We buy for a group of regional electricity network operators, whose line crews carry insulators, ropes and tools to pylons that no vehicle can reach.
We invite offers for an electric multirotor utility drone, supplied without battery or load gear.

1. Supply 200 aircraft a year under a four-year framework contract.
2. Carry 30 kg, hung from M8 screw points. Under the aircraft, keep a space 500 mm long, 400 mm wide and 450 mm high free for the load.
3. Take our own 14-cell packs: 52 V nominal, up to 320 x 195 x 170 mm and 18 kg. Crews change them without tools.
4. Full-throttle lift must be at least 1.7 times the take-off weight.
5. If any one motor stops at full load, the aircraft must stay controllable and land.
6. Flying, it may span 3.1 m each way over its rotors. Packed, it must fit a van bay 1.5 m wide, 1.3 m long and 0.9 m high.
7. One person sets it up or packs it in five minutes without tools. It must stand by itself on a 10 degree slope meanwhile.
8. Its empty mass must stay under 50 kg, for a two-person lift.
9. It must hold its heading beside live lines and steel pylons.
10. It works in rain and dust, and survives a landing at twice its weight on one end first.
11. The pilot must be able to cut all motor power from a distance, and ground crew from the aircraft itself while working on it. A failed auxiliary supply must not cut it in flight.
12. Crews repair it in our depots. Wearing parts are to be listed and sold singly, and fasteners are to be standard metric ones.
13. Aim for a price of EUR 18,000 each, tooling included.

## Design

**What the load asks of the rotors**

I start from the take-off weight. Load and pack make 48 kg, and with about 45 kg of aircraft I lift 93 kg, or 912 N. That a motor may stop rules out four single rotors. Eight rotors on eight arms would survive it, but within 3.1 m their propellers shrink to about 0.85 m. The disc area hardly changes, yet I would have eight hinges and eight latches to close. So I put two counter-rotating rotors on each of four arms.

The propellers are 1,220 mm across. Their axes stand about 1,550 mm apart, which leaves some 330 mm between discs and a span of 2.78 m. I estimate that one arm lifts 250 N at 1,500 rpm and 450 N at 2,000 rpm. Hover needs 228 N an arm, at about 1,430 rpm. At an estimated 220 A and 52 V, each drive takes 1.43 kW, so its torque is below 9.6 N m against 12 N m steady. If one motor stops and each arm still carries its quarter, its partner must give the 228 N alone. That takes about 2,020 rpm and up to 19 N m, against a peak of 20 N m. On estimates, 1 N m in hand doesn't show that it can land, least of all in gusty air, so the flight controller is set to lighten this arm and the opposite one and load the other two, as soon as a speed controller reports the stop or falls silent, as it does when its fuse blows. At 180 and 276 N an arm, the partner needs 19 x 180/228 = 15 N m. The six drives on the other arms cancel its twist with 15/6 = 2.5 N m each, so the hardest worked give 9.6 x 276/228 + 2.5 = 14 N m. Both figures are above the steady 12 N m, so the motors heat up and the pilot must land at once.

**Folding, and standing up while folding**

Arms that fold downward are simple, but from hinge to rotor a front arm measures 638 mm and the hinge is only 603 mm above the ground. So the arms fold sideways, the front ones backward and the rear ones forward. Both would want the same place beside the frame. A 90 mm spacer therefore sets each rear hinge further out, and the rear arm lies outside the front one. An acetal clip on the rear tube snaps over the front tube and holds the pair. The blades fold too, on their own pivots.

With only the front arms folded, I estimate the centre of mass at up to 295 mm behind the middle. A plain landing hoop would end its flat skid at 265 mm, and the aircraft would sit down on its tail. I bend each rear leg back into a heel that carries the skid to 424 mm. The centre of mass is about 583 mm high, so it tips at atan(129/583), about 12 degrees.

With only the rear arms folded, plain front legs would hold it on level ground only, and on a slope it could pitch onto someone. So the front legs have the same heel: a skid that reaches 424 mm forward too leaves at least 424 - 265 = 159 mm, or 15 degrees.

**The fold joint**

At 450 N the front arm bends its hinge with 450 x 0.638 = 287 N m. The upright pin takes this through two bronze bushes about 34 mm apart, 8.4 kN each, or 45 MPa on the bronze. Between bush and cheek the 12 mm pin bends at about 350 MPa, so it is 42CrMo4; ordinary stainless would yield.

To lock the arm I weigh a threaded sleeve against a lever. A half-tightened sleeve looks like a tight one, while a lever that isn't home stands away from the tube. The lever's notch draws in a roller, and lever pin and roller then lie in line with the pull, so the load can't open the lever. A sprung catch locks it as well. A set screw in the moving half is the flight stop, and takes up wear.

**Tubes, frame and legs**

The arm tubes are 50 x 2 mm. At the collar's mouth the moment is 450 x 0.52 = 234 N m, which gives 67 MPa. Carbon tubes would save about 0.7 kg on the aircraft, but the price aim decides for painted 6061. Turned liners inside take the cross screws.

The frame is a ladder of 6061 box tube: rails 40 x 50, cross bars 30 x 40, walls 2 mm. Welding would soften the metal at the corners, just where the arms load it. I bond and screw the tubes onto spigots of milled corner blocks instead, and one block serves all four corners. The cross bars see 450 x 0.588 = 265 N m, or 90 MPa. Laser-cut end frames, 4 mm thick, tie bars and legs together.

The legs are two bent hoops of 28 x 2 mm tube. A landing at twice the weight on the front or rear pair puts 912 N on each leg. The skid's end lies 103 mm beyond the leg, which gives 94 N m, and the 12 degree splay adds about 49 N m sideways. Together that is about 107 MPa.

**Motors and hubs**

At 200 aircraft a year I buy stator and magnet ring as a frameless set, and turn base, shaft and cap around them. A two-blade propeller of 210 g blades, pitched at 1 rad/s at 2,200 rpm, tilts its shaft with up to 21 N m. The two 6002 bearings sit 20 mm apart and take about 1 kN each. Their outer rings turn under the load, so they go into a tight seat with retaining compound. Thrust pulls an upper bell off its base and pushes a lower one on. The shaft's head is therefore shut in between the base and a ledge in the mount.

Blades bought in balanced pairs couldn't be sold singly, so I order each one balanced to its maker's master, within 40 g mm. Two of a kind then differ by 80 g mm at most. At 2,200 rpm that shakes the shaft with about 4 N, which is little beside the 1 kN on each bearing. Three lower propellers have swept tips and the other five blunt ones.

**Power, wiring and heading**

The pack drops between the rails into a sheet cradle, under two straps with cam buckles. Its lead latches into a socket under the tray. A latching solid-state switch feeds the copper plus bar, and the minus bar goes straight to the socket. Both are 84 mm2 across, and each of the eight controllers has its own 100 A fuse. The switch stays closed if its 12 V fails. A guarded button under the tray trips it, and so does the pilot's radio command.

Beside live lines a compass is no use. Two satellite antennas 312 mm apart give the heading. Each arm's leads run inside rail, corner, hinge and tube. Across the hinge they lie in a braided sleeve that is fixed in the frame's half and slides in a nylon bell mouth in the moving one, and their slack winds loosely in the tube.

**Making, assembly and service**

Most metal pieces are sawn, milled, turned or laser-cut, with no tooling but drill jigs. Only the cover gets a mould, because its screw wells and antenna stubs then come in one piece. Frame, legs and cradle go together first, then hinges and tubes, pods, motors and propellers. Tray, harness and cover come last. Each arm's leads have their own screws and plugs at the tray, so one arm comes off alone.

These are the wearing parts, each sold singly: blades, friction washers, pivot pads, pivot sleeves, motor bearings, hinge bushes, fold pins, latch rollers, catch springs, lever rings, mouth liners, braided sleeves, foot sleeves, rest pads, park clips, battery straps, the strap for the van and the cover gasket.

**Check against the brief**

- Volume: to be tested with a first batch. The processes suit 200 a year.
- Load: met for space, with 518 mm free under the cradle straps for the 450 mm, and over 570 mm both ways, between the legs lengthwise and between the skids across, for the 500 x 400 mm. Four M8 rivet nuts, 374 x 220 mm apart, share 300 N.
- Battery: met for size. The cradle is 323 x 200 mm inside. Cam buckles and a latching plug need no tools. The packs' leads need the plug that fits my socket, so I still have to ask the buyer which one they carry.
- Lift: to be tested. The estimate is 1,800 / 912 = 1.97.
- One motor stopped: to be tested. With the lift shifted, the partner has 20 - 15 = 5 N m in hand, but hardly any in the moment before. The test must also show how long the motors bear more than their steady 12 N m.
- Span: met, 2.78 m of the 3.1 m allowed. Packed size: met, about 1.31 x 1.11 x 0.75 m with the levers open, in a bay 1.5 m wide, 1.3 m long and 0.9 m high.
- Five minutes: to be tested. Slope: to be tested. By estimate it stands on about 12 degrees if the front arms fold first, and on 15 if the rear ones do.
- Mass: to be weighed. I budgeted 39 kg, and my tally is about 45 kg. That would leave 5 kg to the limit.
- Heading: to be tested beside a live line.
- Rain and dust: to be tested. The cover, the leads' way into the tray and the bearings are sealed. Hinges and motors are open, and the motors drain. Hard landing: to be tested in a drop. The leg stress above is 107 MPa. At the lower socket bolt the holes weaken the tube, and 94 N m gives about 140 MPa there, against a yield of about 240 MPa.
- Power cut: to be tested. The switch needs 12 V to trip, which either of two converters gives, and the pilot's ground unit is still to be chosen. Failed auxiliary supply: not met yet. Both converters hang on one 3 A fuse: if it opens in flight, the flight controller goes dark and the motors stop. Each converter must get its own fused feed from the socket before release; the model still has the shared one. The button can't be reached safely while the rotors turn; then only the radio command serves.
- Repair: the wearing parts are listed above, to be sold singly. For the blades this rests on their maker, who has still to confirm the balancing to a master and its price. The fasteners are standard metric ones. Two tip shapes and two hands make four blades to stock, which I don't like.
- Price: not costed. Before release I have to add up quotes and tooling against the EUR 18,000. Aluminium arm tubes, bought motor sets, the common corner block and a single mould serve it.

One more weak spot is that the clips hold the folded arms against only about 1 g sideways, by estimate. That is too little for a van, so each aircraft is to come with a 25 mm strap, 2.5 m long, which isn't in the model yet. It is to go round all four folded tubes, over the front arms' controllers.

design.py (build123d, millimetres) builds the pieces and their assembly, and ends with product, the parts list, where each made piece names the folder of its shop programs. Part 1 of 3:

FILE: design.py
"""Coaxial eight-rotor utility drone with four folding arms."""
import functools
import math

from build123d import *


# Layout. Along an arm, s runs from the frame's corner; v is across it, toward the side it folds to.
ARM_Z = 603
RAIL_X, CORNER_Y = 187, 285
ARM_ANGLE, ARM_LENGTH = 40, 768
FRONT_FOLD, REAR_FOLD = 130.4, 126  # a front arm folds onto its rest, a rear one until its clip holds the front tube
CLEAR = {3: 3.4, 4: 4.5, 5: 5.5, 6: 6.6}
PITCH = {3: 0.5, 4: 0.7, 5: 0.8, 6: 1, 8: 1.25, 10: 1.5, 16: 1}
LEAD, PRESS = 0.5, 0.03  # a dowel's hole is reamed PRESS under its size
M4_WASHER, PIN_WASHER = (9, 4.3, 0.8), (21, 8.4, 4)  # ISO 7089 M4, DIN 7349 M8
PIN_SPRING = (18, 8.4, 2, 2.3)  # DIN 6796 M8, pressed down from 2.6 high
CLINCH = {4: (5.4, 7.9), 5: (6.4, 8.7)}  # self-clinching nuts: hole and body

# Frame
RAIL_W, RAIL_H, BAR_W, BAR_H, BOX_WALL = 40, 50, 30, 40, 2
SHOULDER, SPIGOT_PLAY = 25, 0.3
RAIL_SPIGOT, BAR_SPIGOT, BULKHEAD_T = 45, 50, 12
RAIL_LENGTH, BAR_LENGTH = 2 * (CORNER_Y - SHOULDER), 2 * (RAIL_X - SHOULDER)
CAP_SCREW_Y, BAR_BOLTS_X = 247, (125, 149)
CABLE_BORE = 25
RAIL_SLOT_Y, RAIL_SLOT = -167, (24, 78)
LOAD_Y, LOAD_HOLE, LOAD_NUT_L, LEAD_RISE = 110, 11, 21, 4.5  # closed-end M8 rivet nuts for the load, and the leads' rise over them
TRAY_SCREW_Y, TRAY_NUT = -112, 7  # M5 rivet nuts for tray and cradle
NECK_S, NECK_W, NECK_FLARE = 100, 38, (72, 82)
NECK_POCKET, NECK_GROOVE = (12, 58, 22, 8), (11, 4, 12.5)  # the grooves' width, depth and height from the axis
FLANGE, FLANGE_BOLT, FLANGE_PILOT, FLANGE_PILOT_H = 50, 19, 44, 2.5
FLANGE_HOLES = [(a * FLANGE_BOLT, b * FLANGE_BOLT) for a in (1, -1) for b in (1, -1)]
SPACER_L, SPACER_BORE, SPACER_R, SPACER_POCKET = 90, 39, 6, (60, 22, 8, 3.5)
END_T, END_BOTTOM, END_TOP_W = 4, 471, 165
END_Y = CORNER_Y + BAR_W / 2
WINDOW_X, WINDOW_Z, WINDOW_W, WINDOW_H, WINDOW_R = 96, 537, 152, 92, 68
EYE_D, EYE_DX, EYE_DZ, EYE_SLOT, EYE_SLOT_DX = 9, 77, 32, (6, 24), 83
REST_YS, REST_BOLT_Z, REST_T = (-228, 0, 228), 17.7, 20
REST_FOOT, REST_STEM, REST_JAW, REST_FLOOR, REST_REACH, REST_H = 14, 28, 50, 76, 86, 60
REST_PAD = (22, 18, 3)

# Battery cradle, for a pack of up to 320 x 195 x 170 mm, with its straps between pack and lips
CRADLE_Y, CRADLE_W, CRADLE_L, CRADLE_DROP, CRADLE_T, CRADLE_BEND = 34, 327, 204, 108, 2, 2
CRADLE_LIP, CRADLE_RIM, HANGER_W, HANGER_R, EAR_TO = (300, 20), 25, 32, 20, 197
CRADLE_WINDOWS, CRADLE_WINDOW_L = [(0, 136), (130, 38), (-130, 38)], 140
STRAP_X, STRAP_Y, STRAP_W, STRAP_T, STRAP_SLOT = 90, 80, 25, 1.2, (30, 4)
CRADLE_FLAT = CRADLE_L - 2 * (CRADLE_BEND + CRADLE_T)
HANGER_Y = (CRADLE_FLAT - HANGER_W) / 2
RAIL_NUT_YS = (TRAY_SCREW_Y, CRADLE_Y - HANGER_Y, CRADLE_Y + HANGER_Y)

# Landing gear
LEG_D, LEG_WALL, LEG_SPLAY, LEG_BEND = 28, 2, 12, 56
SOCKET_W, SOCKET_L, SOCKET_CAP, SOCKET_BORE = 34, 105, 12, 28.25
SOCKET_X, SOCKET_Z = 193, ARM_Z - RAIL_H / 2
LEG_Y = END_Y + END_T + SOCKET_W / 2
LEG_BOLTS = (28, 84)
FIN_T, FIN_REACH, FIN_L, FIN_FLANGE, FIN_SCREW_Y = 6, 76, 86, 6, 10
FIN_HOLES = [(38, -24, 15), (38, -44, 10), (37.5, -60, 5), (57, -18, 10)]
FOOT_D, FOOT_L = 33, 70
KNEE_H, KNEE_ANGLE = 180, 60  # each leg bends away from the middle into a heel, which carries the aircraft while only its front or only its rear arms are folded
HEEL_Y = LEG_Y + KNEE_H * math.tan(math.radians(KNEE_ANGLE))
SKID_TO = HEEL_Y - LEG_BEND * math.tan(math.radians(45 + KNEE_ANGLE / 2))
FOOT_YS = (SKID_TO - FOOT_L / 2, FOOT_L / 2 - SKID_TO)
CROSS_D, CROSS_WALL, CROSS_Z = 18, 1.5, 266
TEE_L, TEE_BRANCH, TEE_H, TEE_WEB, TEE_FLOOR, TEE_SLIT, TEE_SCREW = 62, 52, 38, 31, 20, 1.5, (-28, 13.5)
TEE_SEAT_D, TEE_SEAT = 10, 1
SIN_LEG, COS_LEG = math.sin(math.radians(LEG_SPLAY)), math.cos(math.radians(LEG_SPLAY))
SIN_ARM, COS_ARM = math.sin(math.radians(ARM_ANGLE)), math.cos(math.radians(ARM_ANGLE))
LEG_L = (SOCKET_Z - FOOT_D / 2) / COS_LEG - SOCKET_CAP
TEE_X = SOCKET_X + (SOCKET_Z - CROSS_Z) * SIN_LEG / COS_LEG
CROSS_L = 2 * (TEE_X - TEE_FLOOR)
FIN_SCREW_S = (LEG_Y + FIN_SCREW_Y - CORNER_Y) / SIN_ARM
FIN_SCREW_X = RAIL_X + FIN_SCREW_S * COS_ARM - SOCKET_X

# Fold joint: x along the arm from the fold pin, y toward the fold
FORK_BACK, FORK_WALL, FORK_TIP, FORK_W, FORK_H, FORK_GAP = -30, -13, 56, 56, 68, 50.2
FRONT_PIN_S = NECK_S - FORK_BACK
REAR_PIN_S = FRONT_PIN_S + SPACER_L
PIN, PIN_D, PIN_FLATS, KNUCKLE_R = (0, 27), 12, 17, 12
FORK_RECESS, FORK_CBORE = (16, 48, 34, 3), 6.5
TONGUE_H, TONGUE_SIDES = 47, (-26, 31)
STOP_Y, STOP_OUT = -19.2, 0.5  # the flight stop's set screw
BRAID_D, BRAID_FROM, BRAID_PAST, MOUTH, MOUTH_L, MOUTH_BORE = 18.7, 40, 120, 1, 13, 21.6  # the leads' braided sleeve and the liners that it runs in
TONGUE_END = FORK_WALL + STOP_OUT
COLLAR_D, COLLAR_FROM, COLLAR_TO, COLLAR_FLOOR, COLLAR_SCREW = 58, 58, 118, 66, 94
BUSH_D, BUSH_L, BUSH_FLANGE = 15, 14, 1.5
LUG_H, LUG_OUT, LUG_SLOT, LUG_SLOT_TO, LUG_SLOT_FLOOR, LUG_RAMP = 24, -45, 12, 98, -27, (6, 6.5)
LEVER_PIN, LEVER_PIN_D, LEVER_PIN_L, LEVER_HUB, LEVER_OPEN = (40, -38), 8, 65, 11, 90
LEVER_STOP = (LEVER_PIN[0] - LEVER_HUB - LEVER_PIN_D / 2, -47)  # a second dowel, which the open lever lies against
LEVER_PLAY, DRAG_CORD, DRAG_SEAT = 0.4, 2, (13.5, 1.2)  # two O-rings 8 x 2, squeezed by a fifth, keep the lever where it is left
ROLLER, ROLLER_D, ROLLER_PIN_D = (72, -38), 11, 6
LEVER_OUT, LEVER_TIP, HANDLE_FROM, HANDLE_IN, LIP_L, LIP_OUT, LIP_T = LEVER_PIN[1] - LEVER_HUB, 161, 119, -27, 15, 10, 4.5
HOOK_TO, HOOK_IN, HOOK_TIP, HOOK_LAND, HOOK_FLARE = 90, -30, -27.5, 2, 1.8
CATCH_Y, CATCH_BORE, CATCH_NOSE, CATCH_CHAMFER, CATCH_TRAVEL, CATCH_FROM = -34.5, 8.5, 6, 2, 6, 114
CATCH_L, TRIGGER_X, TRIGGER_D, FINGER_FLOOR = 22, 131, 4, -41
SPRING = dict(wire=0.7, outer=7.5, active_coils=6, free_length=21, fitted_length=15)

# Arm: x along it from the rotor axis, z from the tube's axis
TUBE_D, TUBE_WALL, TUBE_PAST = 50, 2, 28
TUBE_L = {"front": ARM_LENGTH + TUBE_PAST - FRONT_PIN_S - COLLAR_FLOOR, "rear": ARM_LENGTH + TUBE_PAST - REAR_PIN_S - COLLAR_FLOOR}
LINER_D, LINER_L, LINER_BORE = TUBE_D - 2 * TUBE_WALL - SPIGOT_PLAY, 30, 30
MOUNT_L, MOUNT_W, MOUNT_H, MOUNT_WINDOW, MOUNT_FLOOR, MOUNT_ROOF = 54, 44, 62, 18, 31, 54
SPLIT, CLAMP_LUG, CLAMP_W, CLAMP_SCREW_Y, MOUNT_SCREW_X = 0.5, 11, 82, 35, 19
CLAMP_L, CLAMP_TOP, CLAMP_XS = 22, 32, (-141, -62)
ESC_X, ESC_Y, ESC_SIZE, ESC_HOLE = -116, 17, (88, 30, 31), 54
DECK_T, DECK_W, DECK_FROM, DECK_TO, DECK_SINK = 4, 56, -220, -54, 9.1
PLUG_X, PLUG_SIZE, PLUG_SCREW_Y = -200, (32, 36, 17), 23
GROMMET_D, GROMMET_WALL, GROMMET_L = 28, 2.5, 19
LAY_R, LAY_L, LAY_TURNS, LEAD_BEND = 18, 200, 2.5, 26  # the leads' slack in the tube
DECK_TOP = CLAMP_TOP + DECK_T
CLIP_X, CLIP_T, CLIP_SPAN, CLIP_RING, CLIP_LUG, CLIP_SCREW_X = -100, 20, 102.5, 60, (42, 32), -35  # the park clip on each rear tube
JAW_BORE, JAW_T, JAW_MOUTH, JAW_SLOT, JAW_ROOT, CLIP_POST = 51.6, 10, 42, 6, 40, 6
JAW_R, CLIP_STEM = (JAW_BORE + JAW_T) / 2, CLIP_POST + 2 * (JAW_SLOT + JAW_T)

# Motor
MOTOR_D, MOTOR_TOP, CAN_FROM, CAP_T, CAP_D = 122, 50, 6, 4, 118
BASE_BOLT, BASE_WEB, BASE_VENT, BASE_VENT_R = 15.5, 6, 17, 25.5
STATOR_D, STATOR_BORE, STACK, SLOTS, POLES = 108, 78, (12, 36), 36, 42
SHAFT_D, SHAFT_SEAT, SHAFT_HEAD = 15, 18, 22
SHAFT_PRESS, SHAFT_HEAD_T, SHAFT_HEAD_PLAY, MOUNT_BORE = 0.06, 2.5, 0.2, 18  # the shaft's head is shut in between the base and a ledge in the mount
BEARING_D, BEARING_W, BEARING_ZS = 32, 9, (18, 38)  # 6002-2RS, sealed: 15 x 32 x 9
BEARING_SEAT, JOURNAL = BEARING_D - 0.02, SHAFT_D - 0.005  # N7 for the rings that turn, h6 for those that stand
BEARING_TOP = BEARING_ZS[1] + BEARING_W
BEARING_GAP = BEARING_ZS[1] - BEARING_ZS[0] - BEARING_W
CAP_SCREW_R, RETAINER_T = 52, 2.5
VENT_W, VENT_H, VENT_STEP = 8, 8, 15
PIVOT_R, POST_R, POST_D, SLEEVE_D, SLEEVE_SUNK = 28, 24, 10, 12, 2.5
HUB_OVAL, SEAT_T, TOP_T = (88, 60), 6, 7
ROOT_R, ROOT_T = 23, 10  # solid laminate round a bonded steel bush: 27 MPa under 3.2 kN at 2,200 rpm
WASHER_D, WASHER_BRIDGE, WASHER_T, BLADE_PLAY = 32, 14, 1, 0.3
PAD_D, PAD_T, PAD_SQUEEZE = 20, 3, 0.6
HUB_GAP = ROOT_T + 2 * WASHER_T + BLADE_PLAY
PAD_RECESS = PAD_T - PAD_SQUEEZE - BLADE_PLAY
SLEEVE_L = HUB_GAP + PAD_RECESS + 2 * SLEEVE_SUNK
BLADE_Z = MOTOR_TOP + SEAT_T + WASHER_T + ROOT_T / 2

# Turned pieces: (diameter, z) along the outside, and along the bore
FOLD_PIN = [(6.4, -FORK_H - 18), (8, -FORK_H - 17.2), (8, -FORK_H - 2), (6.4, -FORK_H - 1.2), (6.4, -FORK_H + 1), (PIN_D - 1.04, -FORK_H + 1), (PIN_D - 0.04, -FORK_H + 1.5), (PIN_D - 0.04, 0), (20, 0), (20, 3.5), (19, 4)], []
BUSH = [(BUSH_D - 0.76, -BUSH_L), (BUSH_D + 0.04, -BUSH_L + 0.7), (BUSH_D + 0.04, 0), (22, 0), (22, BUSH_FLANGE)], [(PIN_D + 0.05, -BUSH_L), (PIN_D + 0.05, BUSH_FLANGE - 0.4), (PIN_D + 0.85, BUSH_FLANGE)]
ROLLER_RING = [(ROLLER_D, -5.8), (ROLLER_D, 5.8)], [(6.1, -5.8), (6.1, 5.8)]
CATCH = [(CATCH_NOSE - 2 * CATCH_CHAMFER, 0), (CATCH_NOSE, CATCH_CHAMFER), (CATCH_NOSE, 6.5), (CATCH_BORE - 1, 6.5), (CATCH_BORE - 0.2, 6.9), (CATCH_BORE - 0.2, CATCH_L)], []
MOUTH_LINER = ([(CABLE_BORE - 0.9, -MOUTH_L), (CABLE_BORE - 0.1, 0.4 - MOUTH_L), (CABLE_BORE - 0.1, -MOUTH), (CABLE_BORE - 0.1 + 2 * MOUTH, 0)],
               [(MOUTH_BORE, -MOUTH_L), (MOUTH_BORE, -5), (MOUTH_BORE + 0.6, -2.5), (MOUTH_BORE + 1.8, -0.8), (MOUTH_BORE + 3.4, 0)])
LINER = [(LINER_D, -LINER_L / 2), (LINER_D, LINER_L / 2 - 1), (LINER_D - 2, LINER_L / 2)], [(LINER_BORE, -LINER_L / 2), (LINER_BORE, LINER_L / 2)]
SHAFT = [(SHAFT_HEAD - 0.1, -SHAFT_HEAD_T), (SHAFT_HEAD - 0.1, 0), (SHAFT_SEAT + SHAFT_PRESS, 0), (SHAFT_SEAT + SHAFT_PRESS, 17), (SHAFT_SEAT - 0.6, BEARING_ZS[0]), (JOURNAL, BEARING_ZS[0]), (JOURNAL, BEARING_TOP - 0.8), (JOURNAL - 1, BEARING_TOP - 0.3)], []
BASE = [(82, 0), (82, STACK[0]), (STATOR_BORE - 0.06, STACK[0]), (STATOR_BORE - 0.06, STACK[1] - LEAD), (STATOR_BORE - 1.06, STACK[1])], [(SHAFT_SEAT + 1, 0), (SHAFT_SEAT, LEAD), (SHAFT_SEAT, 15), (BEARING_D, 15), (BEARING_D, BASE_WEB), (72, BASE_WEB), (72, STACK[1])]
CAP = [(38, 16), (38, BEARING_ZS[1]), (68, BEARING_ZS[1]), (68, MOTOR_TOP - CAP_T), (CAP_D - 0.1, MOTOR_TOP - CAP_T), (CAP_D - 0.1, MOTOR_TOP)], [(28, 16), (28, BEARING_ZS[0]), (BEARING_SEAT, BEARING_ZS[0]), (BEARING_SEAT, MOTOR_TOP - LEAD), (BEARING_SEAT + 1, MOTOR_TOP)]
INNER_SPACER = [(19, 0), (19, BEARING_GAP)], [(15.25, 0), (15.25, BEARING_GAP)]
OUTER_SPACER = [(BEARING_D - 0.2, 0), (BEARING_D - 0.2, BEARING_GAP)], [(28, 0), (28, BEARING_GAP)]
RETAINER = [(19, 0), (19, RETAINER_T)], [(CLEAR[6], 0), (CLEAR[6], RETAINER_T)]
SLEEVE = [(SLEEVE_D - 0.05, 0), (SLEEVE_D - 0.05, SLEEVE_L - 0.4), (SLEEVE_D - 0.85, SLEEVE_L)], [(CLEAR[6], 0), (CLEAR[6], SLEEVE_L)]

# Blades, 48 inch: radius, leading and trailing edge across, their heights, thickness, camber.
# Carbon skins on a foam core, a tenth of the chord thick: the first torsion mode is about 400 Hz, eleven times the top speed
TIP_R = 610
BLADE_ROOT = (54, ROOT_R, -ROOT_R, 0, 0, ROOT_T, 0)
BLADES = {
    "blunt": [BLADE_ROOT, (70, 28, -29, 2, -2, 10, 1), (90, 33, -41, 5, -7, 10.5, 2.5), (112, 36, -57, 7, -14, 11, 4), (145, 38, -68, 8, -20, 11, 5), (200, 37, -70, 9, -22, 11, 5), (300, 32, -62, 8, -16, 9.5, 4.5),
              (420, 24, -54, 6, -11, 8, 3.5), (540, 16, -48, 3, -8, 5.5, 2.5), (585, 7, -48, 2, -7, 4, 2), (TIP_R, -16, -48, -1, -6, 2, 0.5)],
    "swept": [BLADE_ROOT, (70, 28, -28, 2, -2, 10, 1), (105, 34, -43, 5, -8, 10.5, 3), (150, 37, -62, 8, -18, 11, 4.5), (200, 37, -75, 9, -24, 11, 5), (240, 36, -69, 9, -21, 10.5, 5), (300, 35, -57, 8, -16, 9.5, 4.5),
              (420, 29, -47, 6, -11, 8, 3.5), (525, 22, -42, 3, -8, 5.5, 2.5), (570, 2, -44, 1, -7, 4, 1.5), (TIP_R, -36, -47, -6, -8, 1.4, 0)],
}
AEROFOIL = [(0, 0.3), (0.05, 0.62), (0.15, 0.9), (0.3, 1), (0.5, 0.92), (0.75, 0.6), (1, 0.2)]
AEROFOIL_STEPS = [0, 0.08, 0.18, 0.32, 0.5, 0.75, 1]

# Cover and tray: y from the cover's middle
COVER_Y, TRAY_Z, TRAY_T, GASKET_T, GASKET_W = -200, ARM_Z + RAIL_H / 2, 3, 3, 6
RIM_GAP, COVER_WALL, COVER_BLEND = 2, 2.5, 4
COVER_PLAN = [(185, -118), (212, -88), (212, 75), (180, 120)]
SKIRT_H, SHOULDER_H, HUMP_H = 10, 46, 83
SHOULDER_RUNS = [28, 30, 24, 44, 66]
HUMP_PLAN, HUMP_RUNS = [(137, -118), (137, 96), (117, 116)], [69, 76, 44]
NOSE_PLAN, NOSE_RUNS = [(78, -117), (100, -10)], [32, 38, 8]
STUB, STUB_D, STUB_H = (156, -48), 30, 26
CROWN_Y, CROWN_D, CROWN_H = 18, 60, 3
LAMP, LAMP_SIZE = (18, -66), (20, 11)
COVER_SCREWS = [(s * x, y) for s in (1, -1) for x, y in ((134, -103), (150, 102))]
WELL_D, WELL_FLOOR = 10, 1.5

# On the tray
BUS_Z, BUS_T, BUS_W, BUS_X, PLUS_Y, MINUS_Y = 20, 3, 28, 112, 14, 52
INLET_Y, INLET_POLE, INLET_SIZE, INLET_SCREW = 88, 18, (56, 24), 36
SWITCH_X, SWITCH_SCREW = -68, 20
STOP, STOP_GUARD, BREATHER, PANEL_HOLE = (70, 86), (40, 22), (112, 88), 16.2
LUG_REACH = {PLUS_Y: 44, MINUS_Y: 30}  # fuse blocks on the plus bar, plain lugs on the minus bar
FUSE, FUSE_SIZE, RING_T, RING_L = (10, -9.5), (36, 12, 14), 0.8, 18
LEAD_D, SIGNAL_D, GLAND_LAP, GLAND_T, GLAND_SLIT = 6.5, 3.5, 4, 3, 0.4
BOARD_Y, BOARD_SIZE, BOARD_T, BOARD_LIFT, STANDOFF_D = -52, (150, 66), 1.6, 7, 4.2
BOARD_HOLES = [(a * 70, b * 28) for a in (1, -1) for b in (1, -1)] + [(0, 16), (0, -20)]
ESC_SOCKETS = [(side * (7 + 15 * k), 26) for side in (1, -1) for k in range(4)]
BOARD_SOCKETS = {"supply": (-68, 12), "signals": (-35, -27), "power A": (-68, -2), "power B": (-68, -15), "switch": (16, -27), "stop": (34, -27)}
UNIT_X, UNIT_Y, DAMPER, COAX_Y = 110, -48, (46, 66, 4), -90

UP, DOWN = (0, 0, 1), (0, 0, -1)
HANGING = (Align.CENTER, Align.CENTER, Align.MAX)
STANDING = (Align.CENTER, Align.CENTER, Align.MIN)


def drill(points, out, d, depth, point=False, lead=0.0):
    """Holes from a face that looks along out, with the drill's point or a lead-in."""
    mouths = [Plane(p, z_dir=out) for p in points]
    with Locations(*mouths):
        Cylinder(d / 2, depth, align=HANGING, mode=Mode.SUBTRACT)
        if lead:
            Cone(d / 2, d / 2 + lead, lead, align=HANGING, mode=Mode.SUBTRACT)
    if point:
        with Locations(*[m.offset(-depth) for m in mouths]):
            Cone(0, d / 2, d / 2 * math.tan(math.radians(20)), align=HANGING, mode=Mode.SUBTRACT)


def tap(points, out, d, depth):
    """Blind threads: the core hole goes three pitches deeper."""
    drill(points, out, d, depth)
    drill(points, out, d - PITCH[d], depth + 3 * PITCH[d], point=True)


def outline(points):
    """A flat face through (x, y) or (x, y, corner radius)."""
    with BuildSketch(mode=Mode.PRIVATE) as face:
        Polygon(*[p[:2] for p in points], align=None)
        for x, y, radius in (p for p in points if len(p) > 2):
            fillet(face.vertices().sort_by_distance((x, y, 0))[0], radius)
    return face.sketch


def both_sides(half):
    """The outline whose right half is given, from front to back."""
    return half + [(-p[0], *p[1:]) for p in reversed(half)]


def turned(outside, inside):
    """Revolves (diameter, z) profiles about z."""
    inside = inside or [(0, outside[0][1]), (0, outside[-1][1])]
    revolve(Plane.XZ * outline([(d / 2, z) for d, z in outside + inside[::-1]]), Axis.Z)


def pocket(plane, length, width, radius, depth):
    """A rounded pocket sunk into the face that plane lies on."""
    with BuildSketch(plane, mode=Mode.PRIVATE) as mouth:
        RectangleRounded(length, width, radius)
    extrude(mouth.sketch, depth, dir=-plane.z_dir, mode=Mode.SUBTRACT)


def on_arm(s, v, *rest):
    """A corner block's plan coordinates for a place on its arm."""
    return (s * COS_ARM + v * SIN_ARM, s * SIN_ARM - v * COS_ARM, *rest)


def on_leg(down, out=0.0):
    """x and z from the socket's top for a place on the leg."""
    return (down * SIN_LEG + out * COS_LEG, -down * COS_LEG + out * SIN_LEG)


# ---------------------------------------------------------------- frame

def make_side_rail():
    with BuildPart() as rail:
        with BuildSketch(Plane.XZ):
            RectangleRounded(RAIL_W, RAIL_H, BOX_WALL)
            Rectangle(RAIL_W - 2 * BOX_WALL, RAIL_H - 2 * BOX_WALL, mode=Mode.SUBTRACT)
        extrude(amount=RAIL_LENGTH / 2, both=True)
        drill([(RAIL_W / 2, y, s * REST_BOLT_Z) for y in REST_YS for s in (1, -1)], (1, 0, 0), CLEAR[5], RAIL_W)
        drill([(0, s * CAP_SCREW_Y, RAIL_H / 2) for s in (1, -1)], UP, CLEAR[5], RAIL_H)
        drill([(0, y, RAIL_H / 2) for y in RAIL_NUT_YS], UP, TRAY_NUT, BOX_WALL, lead=LEAD)
        drill([(0, s * LOAD_Y, -RAIL_H / 2) for s in (1, -1)], DOWN, LOAD_HOLE, BOX_WALL)
        pocket(Plane((0, RAIL_SLOT_Y, RAIL_H / 2)), *RAIL_SLOT, 6, BOX_WALL)
    return rail.part


def make_rail_bulkhead():
    """Bonded into the rail's middle, it keeps the rest's bolts from crushing the walls."""
    slack = 2 * BOX_WALL + SPIGOT_PLAY
    with BuildPart() as bulkhead:
        with BuildSketch():
            RectangleRounded(RAIL_W - slack, RAIL_H - slack, 1.5)
            Circle(GROMMET_D / 2, mode=Mode.SUBTRACT)
        extrude(amount=BULKHEAD_T / 2, both=True)
        drill([(RAIL_W / 2, s * REST_BOLT_Z, 0) for s in (1, -1)], (1, 0, 0), CLEAR[5], RAIL_W)
    return bulkhead.part


def make_cross_bar():
    with BuildPart() as bar:
        with BuildSketch(Plane.YZ):
            RectangleRounded(BAR_W, BAR_H, BOX_WALL)
            Rectangle(BAR_W - 2 * BOX_WALL, BAR_H - 2 * BOX_WALL, mode=Mode.SUBTRACT)
        extrude(amount=BAR_LENGTH / 2, both=True)
        drill([(s * x, BAR_W / 2, 0) for x in BAR_BOLTS_X for s in (1, -1)], (0, 1, 0), CLEAR[6], BAR_W)
    return bar.part


def make_corner_block():
    """One block serves all four corners: it is the same either way up."""
    waist, blend, top = NECK_W / 2, 10, RAIL_H / 2
    armpit = on_arm((RAIL_W / 2 - waist * SIN_ARM) / COS_ARM, waist, blend)
    back = on_arm((BAR_W / 2 - waist * COS_ARM) / SIN_ARM, -waist, blend)
    neck_face = Plane(on_arm(NECK_S, 0, 0), x_dir=UP, z_dir=on_arm(1, 0, 0))
    slack = 2 * BOX_WALL + SPIGOT_PLAY
    with BuildPart() as block:
        extrude(outline([(-SHOULDER, -SHOULDER), (RAIL_W / 2, -SHOULDER), armpit, on_arm(NECK_FLARE[0], waist, blend), on_arm(NECK_FLARE[1], FLANGE / 2), on_arm(NECK_S, FLANGE / 2),
                         on_arm(NECK_S, -FLANGE / 2), on_arm(NECK_FLARE[1], -FLANGE / 2), on_arm(NECK_FLARE[0], -waist, blend), back, (-SHOULDER, BAR_W / 2)]), top, both=True)
        with BuildSketch(Plane.XZ.offset(SHOULDER)):
            RectangleRounded(RAIL_W - slack, RAIL_H - slack, 1.5)
        extrude(amount=RAIL_SPIGOT)
        chamfer(block.faces().sort_by(Axis.Y)[0].edges(), LEAD)
        with BuildSketch(Plane.YZ.offset(-SHOULDER)):
            RectangleRounded(BAR_W - slack, BAR_H - slack, 1.5)
        extrude(amount=-BAR_SPIGOT)
        chamfer(block.faces().sort_by(Axis.X)[0].edges(), LEAD)
        with Locations(neck_face):
            Cylinder(FLANGE_PILOT / 2 - 0.05, FLANGE_PILOT_H, align=STANDING)
        drill([(0, -SHOULDER - RAIL_SPIGOT, 0)], (0, -1, 0), CABLE_BORE - 1, SHOULDER + RAIL_SPIGOT + 2, point=True)
        drill([on_arm(NECK_S + FLANGE_PILOT_H, 0, 0)], neck_face.z_dir, CABLE_BORE, NECK_S + FLANGE_PILOT_H + 2, point=True)
        drill([(-SHOULDER - BAR_SPIGOT, 0, 0)], (-1, 0, 0), 16, BAR_SPIGOT, point=True)
        tap([on_arm(NECK_S, v, z) for v, z in FLANGE_HOLES], neck_face.z_dir, 6, 13)
        drill([(-RAIL_W / 2, REST_YS[-1] - CORNER_Y, s * REST_BOLT_Z) for s in (1, -1)], (-1, 0, 0), CLEAR[5], RAIL_W)
        drill([(x - RAIL_X, -BAR_W / 2, 0) for x in BAR_BOLTS_X], (0, -1, 0), CLEAR[6], BAR_W)
        drill([(0, CAP_SCREW_Y - CORNER_Y, top)], UP, 5, RAIL_H)
        drill([on_arm(FIN_SCREW_S, 0, top)], UP, 6, RAIL_H)
        start, end, width, depth = NECK_POCKET
        for s in (1, -1):
            pocket(Plane(on_arm((start + end) / 2, 0, s * top), x_dir=neck_face.z_dir, z_dir=(0, 0, s)), end - start, width, blend, depth)
            groove_w, groove_depth, groove_z = NECK_GROOVE
            pocket(Plane(on_arm((start + end) / 2, -waist, s * groove_z), x_dir=neck_face.z_dir, z_dir=on_arm(0, -1, 0)), end - start, groove_w, 4, groove_depth)
    return block.part


def make_root_spacer():
    """Sets a rear hinge further out, so that its arm folds outside the front one."""
    with BuildPart() as spacer:
        with BuildSketch():
            RectangleRounded(FLANGE, FLANGE, SPACER_R)
            with Locations(*FLANGE_HOLES):
                Circle(CLEAR[6] / 2, mode=Mode.SUBTRACT)
        extrude(amount=SPACER_L)
        with Locations((0, 0, SPACER_L)):
            Cylinder(FLANGE_PILOT / 2 - 0.05, FLANGE_PILOT_H, align=STANDING)
        drill([(0, 0, 0)], DOWN, FLANGE_PILOT, FLANGE_PILOT_H + 0.5)
        drill([(0, 0, 0)], DOWN, SPACER_BORE, SPACER_L + FLANGE_PILOT_H)
        for x, y in ((1, 0), (0, 1), (-1, 0), (0, -1)):
            pocket(Plane((x * FLANGE / 2, y * FLANGE / 2, SPACER_L / 2), x_dir=UP, z_dir=(x, y, 0)), *SPACER_POCKET)
    return spacer.part


def make_end_frame():
    """Lies flat: x across the aircraft, y the height above the arms' axis."""
    def leg(down, out=0.0):
        x, z = on_leg(down, out)
        return (SOCKET_X + x, SOCKET_Z + z - ARM_Z)

    def edge(z):
        return (SOCKET_X + 15 + (SOCKET_Z - z) * SIN_LEG / COS_LEG, z - ARM_Z, 5)

    middle, step = WINDOW_Z - ARM_Z, SOCKET_Z - 1
    with BuildPart() as frame:
        with BuildSketch():
            add(outline(both_sides([edge(END_BOTTOM), edge(step), (END_TOP_W, step - ARM_Z, 2), (END_TOP_W, BAR_H / 2, 5)])))
            for side in (1, -1):
                with BuildSketch(mode=Mode.PRIVATE) as window:
                    Rectangle(WINDOW_W, WINDOW_H)
                    reach = WINDOW_W / 2 - WINDOW_R
                    SlotCenterToCenter(2 * reach, 2 * WINDOW_R, mode=Mode.INTERSECT)
                    fillet(window.vertices(), 12)
                with Locations((side * WINDOW_X, middle)):
                    add(window.sketch, mode=Mode.SUBTRACT)
                    with GridLocations(2 * EYE_DX, 2 * EYE_DZ, 2, 2):
                        Circle(EYE_D / 2, mode=Mode.SUBTRACT)
                    with GridLocations(2 * EYE_SLOT_DX, 0, 2, 1):
                        SlotOverall(EYE_SLOT[1], EYE_SLOT[0], rotation=90, mode=Mode.SUBTRACT)
                with Locations(*[(side * x, 0) for x in BAR_BOLTS_X], *[(side * leg(down)[0], leg(down)[1]) for down in LEG_BOLTS]):
                    Circle(CLEAR[6] / 2, mode=Mode.SUBTRACT)
        extrude(amount=END_T)
    return frame.part


def make_arm_rest():
    """x outward from the rail's side, y up."""
    half = [(0, 24), (REST_FOOT, 24, 2), (REST_FOOT, REST_STEM / 2, 3.5), (REST_JAW, REST_STEM / 2, 5.5), (REST_JAW, REST_H / 2, 2), (REST_REACH, REST_H / 2, 2), (REST_REACH, 21, 2), (REST_FLOOR, 13, 5.5)]
    with BuildPart() as rest:
        extrude(outline(half + [(p[0], -p[1], *p[2:]) for p in reversed(half)]), REST_T / 2, both=True)
        for s in (1, -1):
            pocket(Plane((43, 0, s * REST_T / 2), x_dir=(1, 0, 0), z_dir=(0, 0, s)), 54, 20, 5.5, 8)
        drill([(66, y, REST_T / 2) for y in (21, -21)], UP, 12, REST_T)
        drill([(0, s * REST_BOLT_Z, 0) for s in (1, -1)], (-1, 0, 0), 5, REST_FOOT + 4)
    return rest.part


def make_rest_pad():
    with BuildPart() as pad:
        with BuildSketch():
            RectangleRounded(*REST_PAD[:2], 2)
        extrude(amount=REST_PAD[2])
    return pad.part


def cradle_floor_holes():
    """The floor's windows and the straps' slots."""
    with BuildSketch(mode=Mode.PRIVATE) as holes:
        for x, width in CRADLE_WINDOWS:
            with Locations((x, 0)):
                RectangleRounded(width, CRADLE_WINDOW_L, 12)
        with GridLocations(2 * STRAP_X, 2 * STRAP_Y, 2, 2):
            SlotOverall(*STRAP_SLOT)
    return holes.sketch


def make_battery_cradle():
    """Hangs from the rails by four ears. Its rim and lips locate the pack, and two straps hold it down."""
    side, end, t, inner, outer = CRADLE_W / 2, CRADLE_L / 2, CRADLE_T, CRADLE_BEND, CRADLE_BEND + CRADLE_T
    lip_l, lip_h = CRADLE_LIP
    under = [(side, 0, outer), (side, CRADLE_DROP, inner), (EAR_TO, CRADLE_DROP)]
    over = [(EAR_TO, CRADLE_DROP + t), (side - t, CRADLE_DROP + t, outer), (side - t, t, inner)]
    gap = HANGER_Y - HANGER_W / 2
    with BuildPart() as cradle:
        extrude(Plane.XZ * outline(both_sides(under + over)), CRADLE_FLAT / 2, both=True)
        extrude(Plane.YZ * outline(both_sides([(end, 0, outer), (end, lip_h), (end - t, lip_h), (end - t, t, inner)])), lip_l / 2, both=True)
        extrude(Plane.YZ * outline(both_sides([(gap, CRADLE_RIM, HANGER_R), (gap, 2 * CRADLE_DROP)])), EAR_TO, both=True, mode=Mode.SUBTRACT)
        extrude(cradle_floor_holes(), t, mode=Mode.SUBTRACT)
        drill([(a * RAIL_X, b * HANGER_Y, CRADLE_DROP + t) for a in (1, -1) for b in (1, -1)], UP, CLEAR[5], t)
    return cradle.part


# ---------------------------------------------------------------- landing gear

def make_leg_socket():
    """Lies flat: x outward, y up, from where the leg's axis meets the top."""
    half, slope = SOCKET_W / 2, SIN_LEG / COS_LEG
    armpit = (half / COS_LEG + FIN_FLANGE * slope, -FIN_FLANGE, 5.5)
    with BuildPart() as socket:
        extrude(outline([(-half / COS_LEG, 0), on_leg(SOCKET_L, -half), on_leg(SOCKET_L, half), armpit, (FIN_REACH, -FIN_FLANGE), (FIN_REACH, 0)]), half, both=True)
        with BuildSketch():
            add(outline([(0, -FIN_FLANGE), on_leg(SOCKET_L), on_leg(SOCKET_L, half), (*on_leg(FIN_L, half), 8), (FIN_REACH, -FIN_FLANGE)]))
            for x, y, d in FIN_HOLES:
                with Locations((x, y)):
                    Circle(d / 2, mode=Mode.SUBTRACT)
        extrude(amount=FIN_T / 2, both=True)
        drill([(*on_leg(SOCKET_L), 0)], (*on_leg(1), 0), SOCKET_BORE, SOCKET_L - SOCKET_CAP, lead=LEAD)
        drill([(*on_leg(down), half) for down in LEG_BOLTS], UP, CLEAR[6], SOCKET_W)
        drill([(FIN_SCREW_X, 0, s * FIN_SCREW_Y) for s in (1, -1)], (0, 1, 0), CLEAR[6], FIN_FLANGE)
    return socket.part


def make_leg_hoop():
    """Stands in the YZ plane, its skid along y through the origin."""
    with BuildPart() as hoop:
        with BuildLine(Plane.YZ) as path:
            FilletPolyline((-LEG_Y, LEG_L), (-LEG_Y, KNEE_H), (-HEEL_Y, 0), (HEEL_Y, 0), (LEG_Y, KNEE_H), (LEG_Y, LEG_L), radius=LEG_BEND)
        with BuildSketch(Plane((0, -LEG_Y, LEG_L))):
            Circle(LEG_D / 2)
            Circle(LEG_D / 2 - LEG_WALL, mode=Mode.SUBTRACT)
        sweep(path=path.line)
        drill([(0, LEG_Y + LEG_D, LEG_L + SOCKET_CAP - down) for down in LEG_BOLTS], (0, 1, 0), CLEAR[6], 2 * (LEG_Y + LEG_D))
    return hoop.part


def make_foot_sleeve():
    with BuildPart() as sleeve:
        Cylinder(FOOT_D / 2, FOOT_L)
        Cylinder(LEG_D / 2, FOOT_L, mode=Mode.SUBTRACT)
    return sleeve.part


def make_cross_tube():
    with BuildPart() as tube:
        Cylinder(CROSS_D / 2, CROSS_L)
        Cylinder(CROSS_D / 2 - CROSS_WALL, CROSS_L, mode=Mode.SUBTRACT)
    return tube.part


def make_tee_clamp():
    """Lies flat, its branch toward -x. Two screws across the slit draw it shut on leg and cross tube."""
    half = SOCKET_W / 2
    top, bottom = on_leg(-TEE_L / 2), on_leg(TEE_L / 2)
    along_leg = Plane((*bottom, 0), x_dir=(COS_LEG, SIN_LEG, 0), z_dir=(*on_leg(1), 0))
    with BuildPart() as tee:
        extrude(outline([on_leg(-TEE_L / 2, half), on_leg(-TEE_L / 2, -half), (-TEE_WEB, TEE_H / 2, 8), (-TEE_BRANCH, TEE_H / 2, 2), (-TEE_BRANCH, -TEE_H / 2, 2),
                         (6 - TEE_WEB, -TEE_H / 2, 8), on_leg(TEE_L / 2, -half), on_leg(TEE_L / 2, half)]), half, both=True)
        fillet(tee.edges().filter_by(Axis((0, 0, 0), along_leg.z_dir)).filter_by(lambda e: e.length > TEE_L - 1 and e.center().X > 0), 15)
        drill([along_leg.origin], along_leg.z_dir, LEG_D, TEE_L)
        drill([(-TEE_BRANCH, 0, 0)], (-1, 0, 0), CROSS_D, TEE_BRANCH - TEE_FLOOR)
        drill([(TEE_SCREW[0], s * TEE_SCREW[1], half) for s in (1, -1)], UP, CLEAR[4], SOCKET_W)
        for k in (1, -1):
            drill([(TEE_SCREW[0], s * TEE_SCREW[1], k * half) for s in (1, -1)], (0, 0, k), TEE_SEAT_D, TEE_SEAT)
        extrude(outline([top, on_leg(-TEE_L / 2, -2 * TEE_BRANCH), on_leg(TEE_L / 2, -2 * TEE_BRANCH), bottom]), TEE_SLIT / 2, both=True, mode=Mode.SUBTRACT)
    return tee.part


# ---------------------------------------------------------------- fold joint

def make_hinge_fork():
    side, top = FORK_W / 2, FORK_H / 2
    with BuildPart() as fork:
        with BuildSketch() as plan:
            add(outline([(FORK_BACK, side), (FORK_BACK, -side), (LEVER_STOP[0] - 20, -side, 8), (LEVER_STOP[0] - 7, LEVER_STOP[1] - 8, 8), (LEVER_STOP[0] + 7, LEVER_STOP[1] - 8, 8),
                         (LEVER_PIN[0] + 12, LEVER_PIN[1] - 10, 8), (FORK_TIP, -side, 8), (FORK_TIP, side, 4)]))
            with Locations(PIN):
                Circle(KNUCKLE_R)
            fillet([v for v in plan.vertices() if abs(v.Y - side) < 0.01 and abs(v.X) < KNUCKLE_R + 0.1], 8)
        extrude(amount=top, both=True)
        with Locations((FORK_WALL, 0, 0)):
            Box(100, 120, FORK_GAP, align=(Align.MIN, Align.CENTER, Align.CENTER), mode=Mode.SUBTRACT)
        start, end, width, depth = FORK_RECESS
        for s in (1, -1):
            pocket(Plane(((start + end) / 2, 0, s * top), x_dir=(1, 0, 0), z_dir=(0, 0, s)), end - start, width, 8, depth)
        drill([(*PIN, top)], UP, PIN_D, FORK_H)
        drill([(*p, top) for p in (LEVER_PIN, LEVER_STOP)], UP, LEVER_PIN_D + PRESS, top)  # the dowels slide in this cheek, so the fold pin's nut can draw it in
        drill([(*p, -top) for p in (LEVER_PIN, LEVER_STOP)], DOWN, LEVER_PIN_D - PRESS, top)
        drill([(FORK_BACK, 0, 0)], (-1, 0, 0), FLANGE_PILOT, FLANGE_PILOT_H + 0.5)
        drill([(FORK_WALL, 0, 0)], (1, 0, 0), CABLE_BORE, FORK_WALL - FORK_BACK, lead=MOUTH)
        drill([(FORK_WALL, v, z) for v, z in FLANGE_HOLES], (1, 0, 0), 11, FORK_CBORE)
        drill([(FORK_WALL, v, z) for v, z in FLANGE_HOLES], (1, 0, 0), CLEAR[6], FORK_WALL - FORK_BACK)
    return fork.part


def make_hinge_tongue():
    """The moving half: its end carries the flight stop, its collar takes the tube, its lug the latch."""
    latch_side, fold_side = TONGUE_SIDES
    top = TONGUE_H / 2
    with BuildPart() as tongue:
        with BuildSketch() as plan:
            Polygon((TONGUE_END, latch_side), (COLLAR_FROM, latch_side), (COLLAR_FROM, fold_side), (0, fold_side), (-KNUCKLE_R, PIN[1]), (TONGUE_END, 15), align=None)
            with Locations(PIN):
                Circle(KNUCKLE_R)
            fillet([v for v in plan.vertices() if abs(v.Y - fold_side) < 0.01 and 0 < v.X < KNUCKLE_R], 8)
        extrude(amount=top, both=True)
        with BuildSketch(Plane.YZ.offset(COLLAR_FROM)) as section:
            Circle(COLLAR_D / 2)
            with Locations((LUG_OUT / 2, 0)):
                Rectangle(-LUG_OUT, LUG_H)
            fillet([v for v in section.vertices() if LUG_OUT + 1 < v.X < -1], 7.5)
        extrude(amount=COLLAR_TO - COLLAR_FROM)
        extrude(outline([(COLLAR_TO - LUG_RAMP[0], LUG_OUT), (COLLAR_TO, LUG_OUT), (COLLAR_TO, LUG_OUT + LUG_RAMP[1])]), LUG_H, both=True, mode=Mode.SUBTRACT)
        pocket(Plane((LUG_SLOT_TO - 30, LUG_OUT, 0), x_dir=(1, 0, 0), z_dir=(0, -1, 0)), 60, LUG_SLOT, 5.5, LUG_SLOT_FLOOR - LUG_OUT)
        for s in (1, -1):
            pocket(Plane((33, 0, s * top), x_dir=(1, 0, 0), z_dir=(0, 0, s)), 36, 38, 8, 7)
            for x in (28, 46):
                pocket(Plane((x, fold_side, s * 10.5), x_dir=(1, 0, 0), z_dir=(0, 1, 0)), 15, 18, 3.5, 8)
            drill([(COLLAR_SCREW, 0, s * COLLAR_D / 2)], (0, 0, s), 11, 1)
        drill([(COLLAR_SCREW, 0, COLLAR_D / 2)], UP, CLEAR[5], COLLAR_D)
        drill([(COLLAR_TO, 0, 0)], (1, 0, 0), TUBE_D + 0.2, COLLAR_TO - COLLAR_FLOOR, lead=LEAD)
        drill([(TONGUE_END, 0, 0)], (-1, 0, 0), CABLE_BORE, COLLAR_FLOOR - TONGUE_END, lead=MOUTH)
        tap([(TONGUE_END, STOP_Y, 0)], (-1, 0, 0), 8, 14)
        drill([(*PIN, top)], UP, BUSH_D, TONGUE_H)
        drill([(*ROLLER, LUG_H / 2)], UP, ROLLER_PIN_D - PRESS, LUG_H)
        drill([(COLLAR_TO, CATCH_Y, 0)], (1, 0, 0), CLEAR[CATCH_NOSE], 7, point=True)
    return tongue.part


def make_latch_lever():
    """Drawn shut, in the hinge's coordinates. Its flared notch draws the roller to dead centre; a finger hooks under its lip."""
    x, y = LEVER_PIN
    back, hub, seat = x - LEVER_HUB, x + LEVER_HUB, ROLLER[0] + ROLLER_D / 2
    hub_h, blade = FORK_GAP - 2 * LEVER_PLAY, LUG_SLOT - 0.6
    floor, round_off = y - ROLLER_D / 2 - 0.2, LEVER_HUB - 1
    web = [(back, hub_h / 2), (hub + 4, hub_h / 2), (HANDLE_FROM - 8, LUG_H / 2, 20), (HANDLE_FROM, LUG_H / 2)]
    lip = [(LEVER_TIP - 2, LEVER_OUT, 10), (LEVER_TIP + LIP_L - 2, LEVER_OUT - LIP_OUT, 2), (LEVER_TIP + LIP_L, LEVER_OUT - LIP_OUT + LIP_T, 2), (LEVER_TIP, LEVER_OUT + LIP_T, 5.5)]
    with BuildPart() as lever:
        extrude(outline([(back, LEVER_OUT, round_off), (HANDLE_FROM, LEVER_OUT), (HANDLE_FROM, LUG_OUT), (hub, LUG_OUT, 5.5), (hub, y + LEVER_HUB, round_off), (back, y + LEVER_HUB, round_off)]), hub_h / 2, both=True)
        extrude(Plane.XZ * outline(web + [(p[0], -p[1], *p[2:]) for p in reversed(web)]), -LEVER_OUT, mode=Mode.INTERSECT)
        extrude(outline([(x, LEVER_OUT), (LUG_SLOT_TO, LEVER_OUT), (LUG_SLOT_TO, LUG_OUT), (HOOK_TO, LUG_OUT, 3.5), (HOOK_TO, HOOK_TIP, 3), (seat + HOOK_FLARE, HOOK_TIP, 1.5), (seat, y + HOOK_LAND),
                         (seat, floor, 5.5), (seat - 14, floor, 5.5), (seat - 14, HOOK_IN, 1), (x, y + LEVER_HUB)]), blade / 2, both=True)
        extrude(outline([(HANDLE_FROM - 6, LEVER_OUT), *lip, (LEVER_TIP, HANDLE_IN, 2), (HANDLE_FROM, HANDLE_IN), (HANDLE_FROM, LUG_OUT, 3.5), (HANDLE_FROM - 6, LUG_OUT)]), LUG_H / 2, both=True)
        drill([(x, y, hub_h / 2)], UP, LEVER_PIN_D + 0.1, hub_h)
        for s in (1, -1):
            drill([(x, y, s * hub_h / 2)], (0, 0, s), *DRAG_SEAT)
        drill([(LEVER_TIP, CATCH_Y, 0)], (1, 0, 0), CATCH_BORE, LEVER_TIP - HANDLE_FROM)
        drill([(LEVER_TIP, CATCH_Y, 0)], (1, 0, 0), 10, 13)
        finger = Plane((TRIGGER_X + CATCH_TRAVEL / 2, LEVER_OUT, 0), x_dir=(1, 0, 0), z_dir=(0, -1, 0))
        pocket(finger, 26, 16, 5.5, FINGER_FLOOR - LEVER_OUT)
        with BuildSketch(finger):
            SlotCenterToCenter(CATCH_TRAVEL, TRIGGER_D + 0.1)
        extrude(amount=LEVER_OUT - CATCH_Y, mode=Mode.SUBTRACT)
    return lever.part


def make_fold_pin():
    with BuildPart() as pin:
        turned(*FOLD_PIN)
        with GridLocations(PIN_FLATS + 10, 0, 2, 1):  # for a 17 mm spanner
            Box(10, 20, 4, align=STANDING, mode=Mode.SUBTRACT)
    return pin.part


def make_hinge_bush():
    with BuildPart() as bush:
        turned(*BUSH)
    return bush.part


def make_mouth_liner():
    """A bell mouth in fork and tongue: the leads' sleeve slides on it, and never on a metal edge."""
    with BuildPart() as liner:
        turned(*MOUTH_LINER)
    return liner.part


def make_latch_roller():
    with BuildPart() as roller:
        turned(*ROLLER_RING)
    return roller.part


def make_safety_catch():
    with BuildPart() as catch:
        turned(*CATCH)
        drill([(0, CATCH_BORE / 2, TRIGGER_X - CATCH_FROM)], (0, 1, 0), TRIGGER_D - PRESS, CATCH_BORE)
    return catch.part

def make_catch_spring():
    with BuildPart() as spring:
        Cylinder(SPRING["outer"] / 2, SPRING["fitted_length"], align=STANDING)
        Cylinder(SPRING["outer"] / 2 - SPRING["wire"], SPRING["fitted_length"], align=STANDING, mode=Mode.SUBTRACT)
    return spring.part


# ---------------------------------------------------------------- arm

def arm_tube(length):
    """Along x, the rotor axis at the origin."""
    with BuildPart() as tube:
        with BuildSketch(Plane.YZ.offset(TUBE_PAST)):
            Circle(TUBE_D / 2)
            Circle(TUBE_D / 2 - TUBE_WALL, mode=Mode.SUBTRACT)
        extrude(amount=-length)
        drill([(x, 0, TUBE_D / 2) for x in (0, TUBE_PAST - length + COLLAR_SCREW - COLLAR_FLOOR)], UP, CLEAR[5], TUBE_D)
        drill([(PLUG_X, 0, TUBE_D / 2)], UP, GROMMET_D, TUBE_D / 4)
    return tube.part


def make_front_arm_tube():
    return arm_tube(TUBE_L["front"])


def make_rear_arm_tube():
    return arm_tube(TUBE_L["rear"])


def make_tube_liner():
    with BuildPart() as liner:
        turned(*LINER)
        drill([(TUBE_D / 2, 0, 0)], (1, 0, 0), 5, TUBE_D)
    return liner.part


def half_clamp(length, top_w, top, screws_x):
    """Half a split clamp along x: tapped lugs on one side and clear ones on the other, so two alike make a pair."""
    half = [(CLAMP_W / 2, SPLIT), (CLAMP_W / 2, CLAMP_LUG), (29.5, CLAMP_LUG), (29.5, 15), (top_w / 2, 27, 8), (top_w / 2, top)]
    extrude(Plane.YZ * outline(both_sides(half)), length / 2, both=True)
    drill([(length, 0, 0)], (1, 0, 0), TUBE_D, 2 * length)
    drill([(x, CLAMP_SCREW_Y, CLAMP_LUG) for x in screws_x], UP, CLEAR[5], CLAMP_LUG)
    drill([(x, -CLAMP_SCREW_Y, CLAMP_LUG) for x in screws_x], UP, 5, CLAMP_LUG)


def make_mount_half():
    """The ledge in its pad backs the motor's shaft, which a lower rotor's thrust pushes toward it."""
    with BuildPart() as mount:
        half_clamp(MOUNT_L, MOUNT_W, MOUNT_H, (MOUNT_SCREW_X, -MOUNT_SCREW_X))
        waist = [(MOUNT_L / 2, 0), (MOUNT_L / 2, MOUNT_FLOOR), (MOUNT_W / 2, MOUNT_FLOOR + 12, 8), (MOUNT_W / 2, MOUNT_H)]
        extrude(Plane.XZ * outline(both_sides(waist)), CLAMP_W, both=True, mode=Mode.INTERSECT)
        for plane in (Plane.XZ, Plane.YZ):
            with BuildSketch(plane):
                with Locations((0, (MOUNT_FLOOR + MOUNT_ROOF) / 2)):
                    RectangleRounded(MOUNT_WINDOW, MOUNT_ROOF - MOUNT_FLOOR, 5.5)
            extrude(amount=MOUNT_L, both=True, mode=Mode.SUBTRACT)
        drill([(0, 0, MOUNT_H)], UP, SHAFT_HEAD, SHAFT_HEAD_T + SHAFT_HEAD_PLAY)
        drill([(0, 0, MOUNT_H)], UP, MOUNT_BORE, MOUNT_H - MOUNT_FLOOR)
        drill([(0, 0, MOUNT_FLOOR)], UP, CLEAR[5], MOUNT_FLOOR)
        tap([(a * BASE_BOLT, b * BASE_BOLT, MOUNT_H) for a in (1, -1) for b in (1, -1)], UP, 6, 13)
    return mount.part


def make_tube_clamp():
    with BuildPart() as clamp:
        half_clamp(CLAMP_L, 48, CLAMP_TOP, (0,))
        tap([(0, s * ESC_Y, CLAMP_TOP) for s in (1, -1)], UP, 4, 8.2)
    return clamp.part


def make_park_clip():
    """Lies flat, x from the rear tube toward the folded front one. Its jaws spring 4 mm each, at a strain of 1%, and hold that tube on the post with about 70 N."""
    tip = math.degrees(math.asin((JAW_MOUTH + JAW_T) / 2 / JAW_R))
    reach, height = CLIP_LUG
    with BuildPart() as clip:
        with BuildSketch() as plan:
            Circle(CLIP_RING / 2)
            Rectangle(reach, height, align=(Align.MAX, Align.CENTER))
            Rectangle(CLIP_SPAN - JAW_BORE / 2, CLIP_STEM, align=(Align.MIN, Align.CENTER))
            SlotArc(CenterArc((CLIP_SPAN, 0), JAW_R, tip, 360 - 2 * tip, mode=Mode.PRIVATE), JAW_T)
            fillet([v for v in plan.vertices() if round(2 * abs(v.Y), 2) in (CLIP_STEM, height) and v.X > 1 - reach], 6)
            with Locations((CLIP_SPAN, 0)), GridLocations(0, CLIP_POST + JAW_SLOT, 1, 2):
                SlotCenterToCenter(2 * (CLIP_SPAN - JAW_ROOT), JAW_SLOT, mode=Mode.SUBTRACT)
            Circle(TUBE_D / 2, mode=Mode.SUBTRACT)
            Rectangle(reach, TEE_SLIT, align=(Align.MAX, Align.CENTER), mode=Mode.SUBTRACT)
        extrude(amount=CLIP_T / 2, both=True)
        drill([(CLIP_SCREW_X, height / 2, 0)], (0, 1, 0), CLEAR[4], height)
    return clip.part


def make_controller_deck():
    with BuildPart() as deck:
        with BuildSketch():
            with Locations(((DECK_FROM + DECK_TO) / 2, 0)):
                RectangleRounded(DECK_TO - DECK_FROM, DECK_W, 5)
            with Locations((PLUG_X, 0)):
                Circle(GROMMET_D / 2, mode=Mode.SUBTRACT)
            with Locations((sum(CLAMP_XS) / 2, 0)):
                RectangleRounded(54, 36, 6, mode=Mode.SUBTRACT)
        extrude(amount=DECK_T)
        for s in (1, -1):
            drill([(CLAMP_XS[0], s * ESC_Y, DECK_T)], UP, CLEAR[4], DECK_T, lead=(DECK_SINK - CLEAR[4]) / 2)
            drill([(CLAMP_XS[1], s * ESC_Y, DECK_T)], UP, CLEAR[4], DECK_T)
            drill([(ESC_X - ESC_HOLE, s * ESC_Y, DECK_T)], UP, 4, DECK_T)
            drill([(PLUG_X, s * PLUG_SCREW_Y, DECK_T)], UP, 3, DECK_T)
    return deck.part


def make_lead_grommet():
    """Lines the leads' way through a rail's bulkhead, and from the tube up through the deck."""
    return ring(GROMMET_D, GROMMET_D - 2 * GROMMET_WALL, GROMMET_L)


# ---------------------------------------------------------------- motor and propeller

def make_motor_base():
    with BuildPart() as base:
        turned(*BASE)
        drill([(a * BASE_BOLT, b * BASE_BOLT, BASE_WEB) for a in (1, -1) for b in (1, -1)], UP, CLEAR[6], BASE_WEB)
        with PolarLocations(BASE_VENT_R, 4):
            Cylinder(BASE_VENT / 2, BASE_WEB, align=STANDING, mode=Mode.SUBTRACT)
    return base.part


def make_motor_shaft():
    with BuildPart() as shaft:
        turned(*SHAFT)
        tap([(0, 0, SHAFT[0][-1][1])], UP, 6, 12)
    return shaft.part


def make_rotor_cap():
    with BuildPart() as cap:
        turned(*CAP)
        ring = MOTOR_TOP - BEARING_ZS[1]
        drill([(s * PIVOT_R, 0, MOTOR_TOP) for s in (1, -1)], UP, 6, ring)
        drill([(0, s * POST_R, MOTOR_TOP) for s in (1, -1)], UP, 5, ring)
        with Locations((0, 0, MOTOR_TOP)), PolarLocations(CAP_SCREW_R, 4):
            Cylinder(CLEAR[4] / 2, CAP_T, align=HANGING, mode=Mode.SUBTRACT)
    return cap.part


def make_inner_spacer():
    with BuildPart() as spacer:
        turned(*INNER_SPACER)
    return spacer.part


def make_outer_spacer():
    with BuildPart() as spacer:
        turned(*OUTER_SPACER)
    return spacer.part


def make_bearing_retainer():
    with BuildPart() as retainer:
        turned(*RETAINER)
    return retainer.part


def make_pivot_sleeve():
    with BuildPart() as sleeve:
        turned(*SLEEVE)
    return sleeve.part


def make_blade_seat():
    """Its posts carry the top plate and stop the blades; its ring underneath centres it and shuts the bearings in."""
    pivots, posts = [(s * PIVOT_R, 0) for s in (1, -1)], [(0, s * POST_R) for s in (1, -1)]
    with BuildPart() as seat:
        with BuildSketch():
            SlotOverall(*HUB_OVAL)
        extrude(amount=SEAT_T)
        with Locations(*posts):
            Cylinder(POST_D / 2, SEAT_T + HUB_GAP, align=STANDING)
        Cylinder(BEARING_D / 2 - 0.05, MOTOR_TOP - BEARING_TOP, align=HANGING)
        drill([(0, 0, BEARING_TOP - MOTOR_TOP)], DOWN, 27, 6.5)
        drill([(*p, SEAT_T) for p in pivots], UP, SLEEVE_D, SLEEVE_SUNK)
        drill([(*p, SEAT_T) for p in pivots], UP, CLEAR[6], SEAT_T)
        drill([(*p, SEAT_T + HUB_GAP) for p in posts], UP, CLEAR[5], SEAT_T + HUB_GAP)
    return seat.part


def make_blade_plate():
    with BuildPart() as plate:
        with BuildSketch():
            SlotOverall(*HUB_OVAL)
        extrude(amount=TOP_T)
        chamfer(plate.faces().sort_by(Axis.Z)[-1].edges(), 1.5)
        drill([(s * PIVOT_R, 0, 0) for s in (1, -1)], DOWN, PAD_D + 2, PAD_RECESS)
        drill([(s * PIVOT_R, 0, 0) for s in (1, -1)], DOWN, SLEEVE_D, PAD_RECESS + SLEEVE_SUNK)
        drill([(s * PIVOT_R, 0, 0) for s in (1, -1)], DOWN, CLEAR[6], TOP_T)
        drill([(0, s * POST_R, 0) for s in (1, -1)], DOWN, CLEAR[5], TOP_T)
        drill([(0, 0, 0)], DOWN, 12, TOP_T)
    return plate.part


def make_friction_washer():
    """One twin washer lies under both blades and one over them; the two sleeves keep it from turning."""
    with BuildPart() as washer:
        with BuildSketch() as plan:
            Rectangle(2 * PIVOT_R, WASHER_BRIDGE)
            with GridLocations(2 * PIVOT_R, 0, 2, 1):
                Circle(WASHER_D / 2)
            fillet([v for v in plan.vertices() if abs(v.X) < PIVOT_R], 4)
            with GridLocations(2 * PIVOT_R, 0, 2, 1):
                Circle(SLEEVE_D / 2 + 0.2, mode=Mode.SUBTRACT)
        extrude(amount=WASHER_T)
    return washer.part


def make_pivot_pad():
    """Squeezed by a fifth in the top plate, it presses the washers on the blade: about 1 N m of friction."""
    return ring(PAD_D, SLEEVE_D + 0.4, PAD_T)


def blade_row(kind, radius):
    """The blade's sizes at a radius, on curves through its rows that never overshoot them."""
    rows = BLADES[kind]
    steps = [b[0] - a[0] for a, b in zip(rows, rows[1:])]
    rates = [[(v - u) / h for u, v in zip(a, b)] for a, b, h in zip(rows, rows[1:], steps)]
    slopes = [rates[0], *([2 * p * q / (p + q) if p * q > 0 else 0 for p, q in zip(a, b)] for a, b in zip(rates, rates[1:])), rates[-1]]
    k = max([0] + [i for i in range(len(steps)) if rows[i][0] <= radius])
    h = steps[k]
    t = (radius - rows[k][0]) / h
    return [(1 + 2 * t) * (1 - t) ** 2 * a + t * (1 - t) ** 2 * h * p + t * t * (3 - 2 * t) * b + t * t * (t - 1) * h * q for a, b, p, q in zip(rows[k], rows[k + 1], slopes[k], slopes[k + 1])]
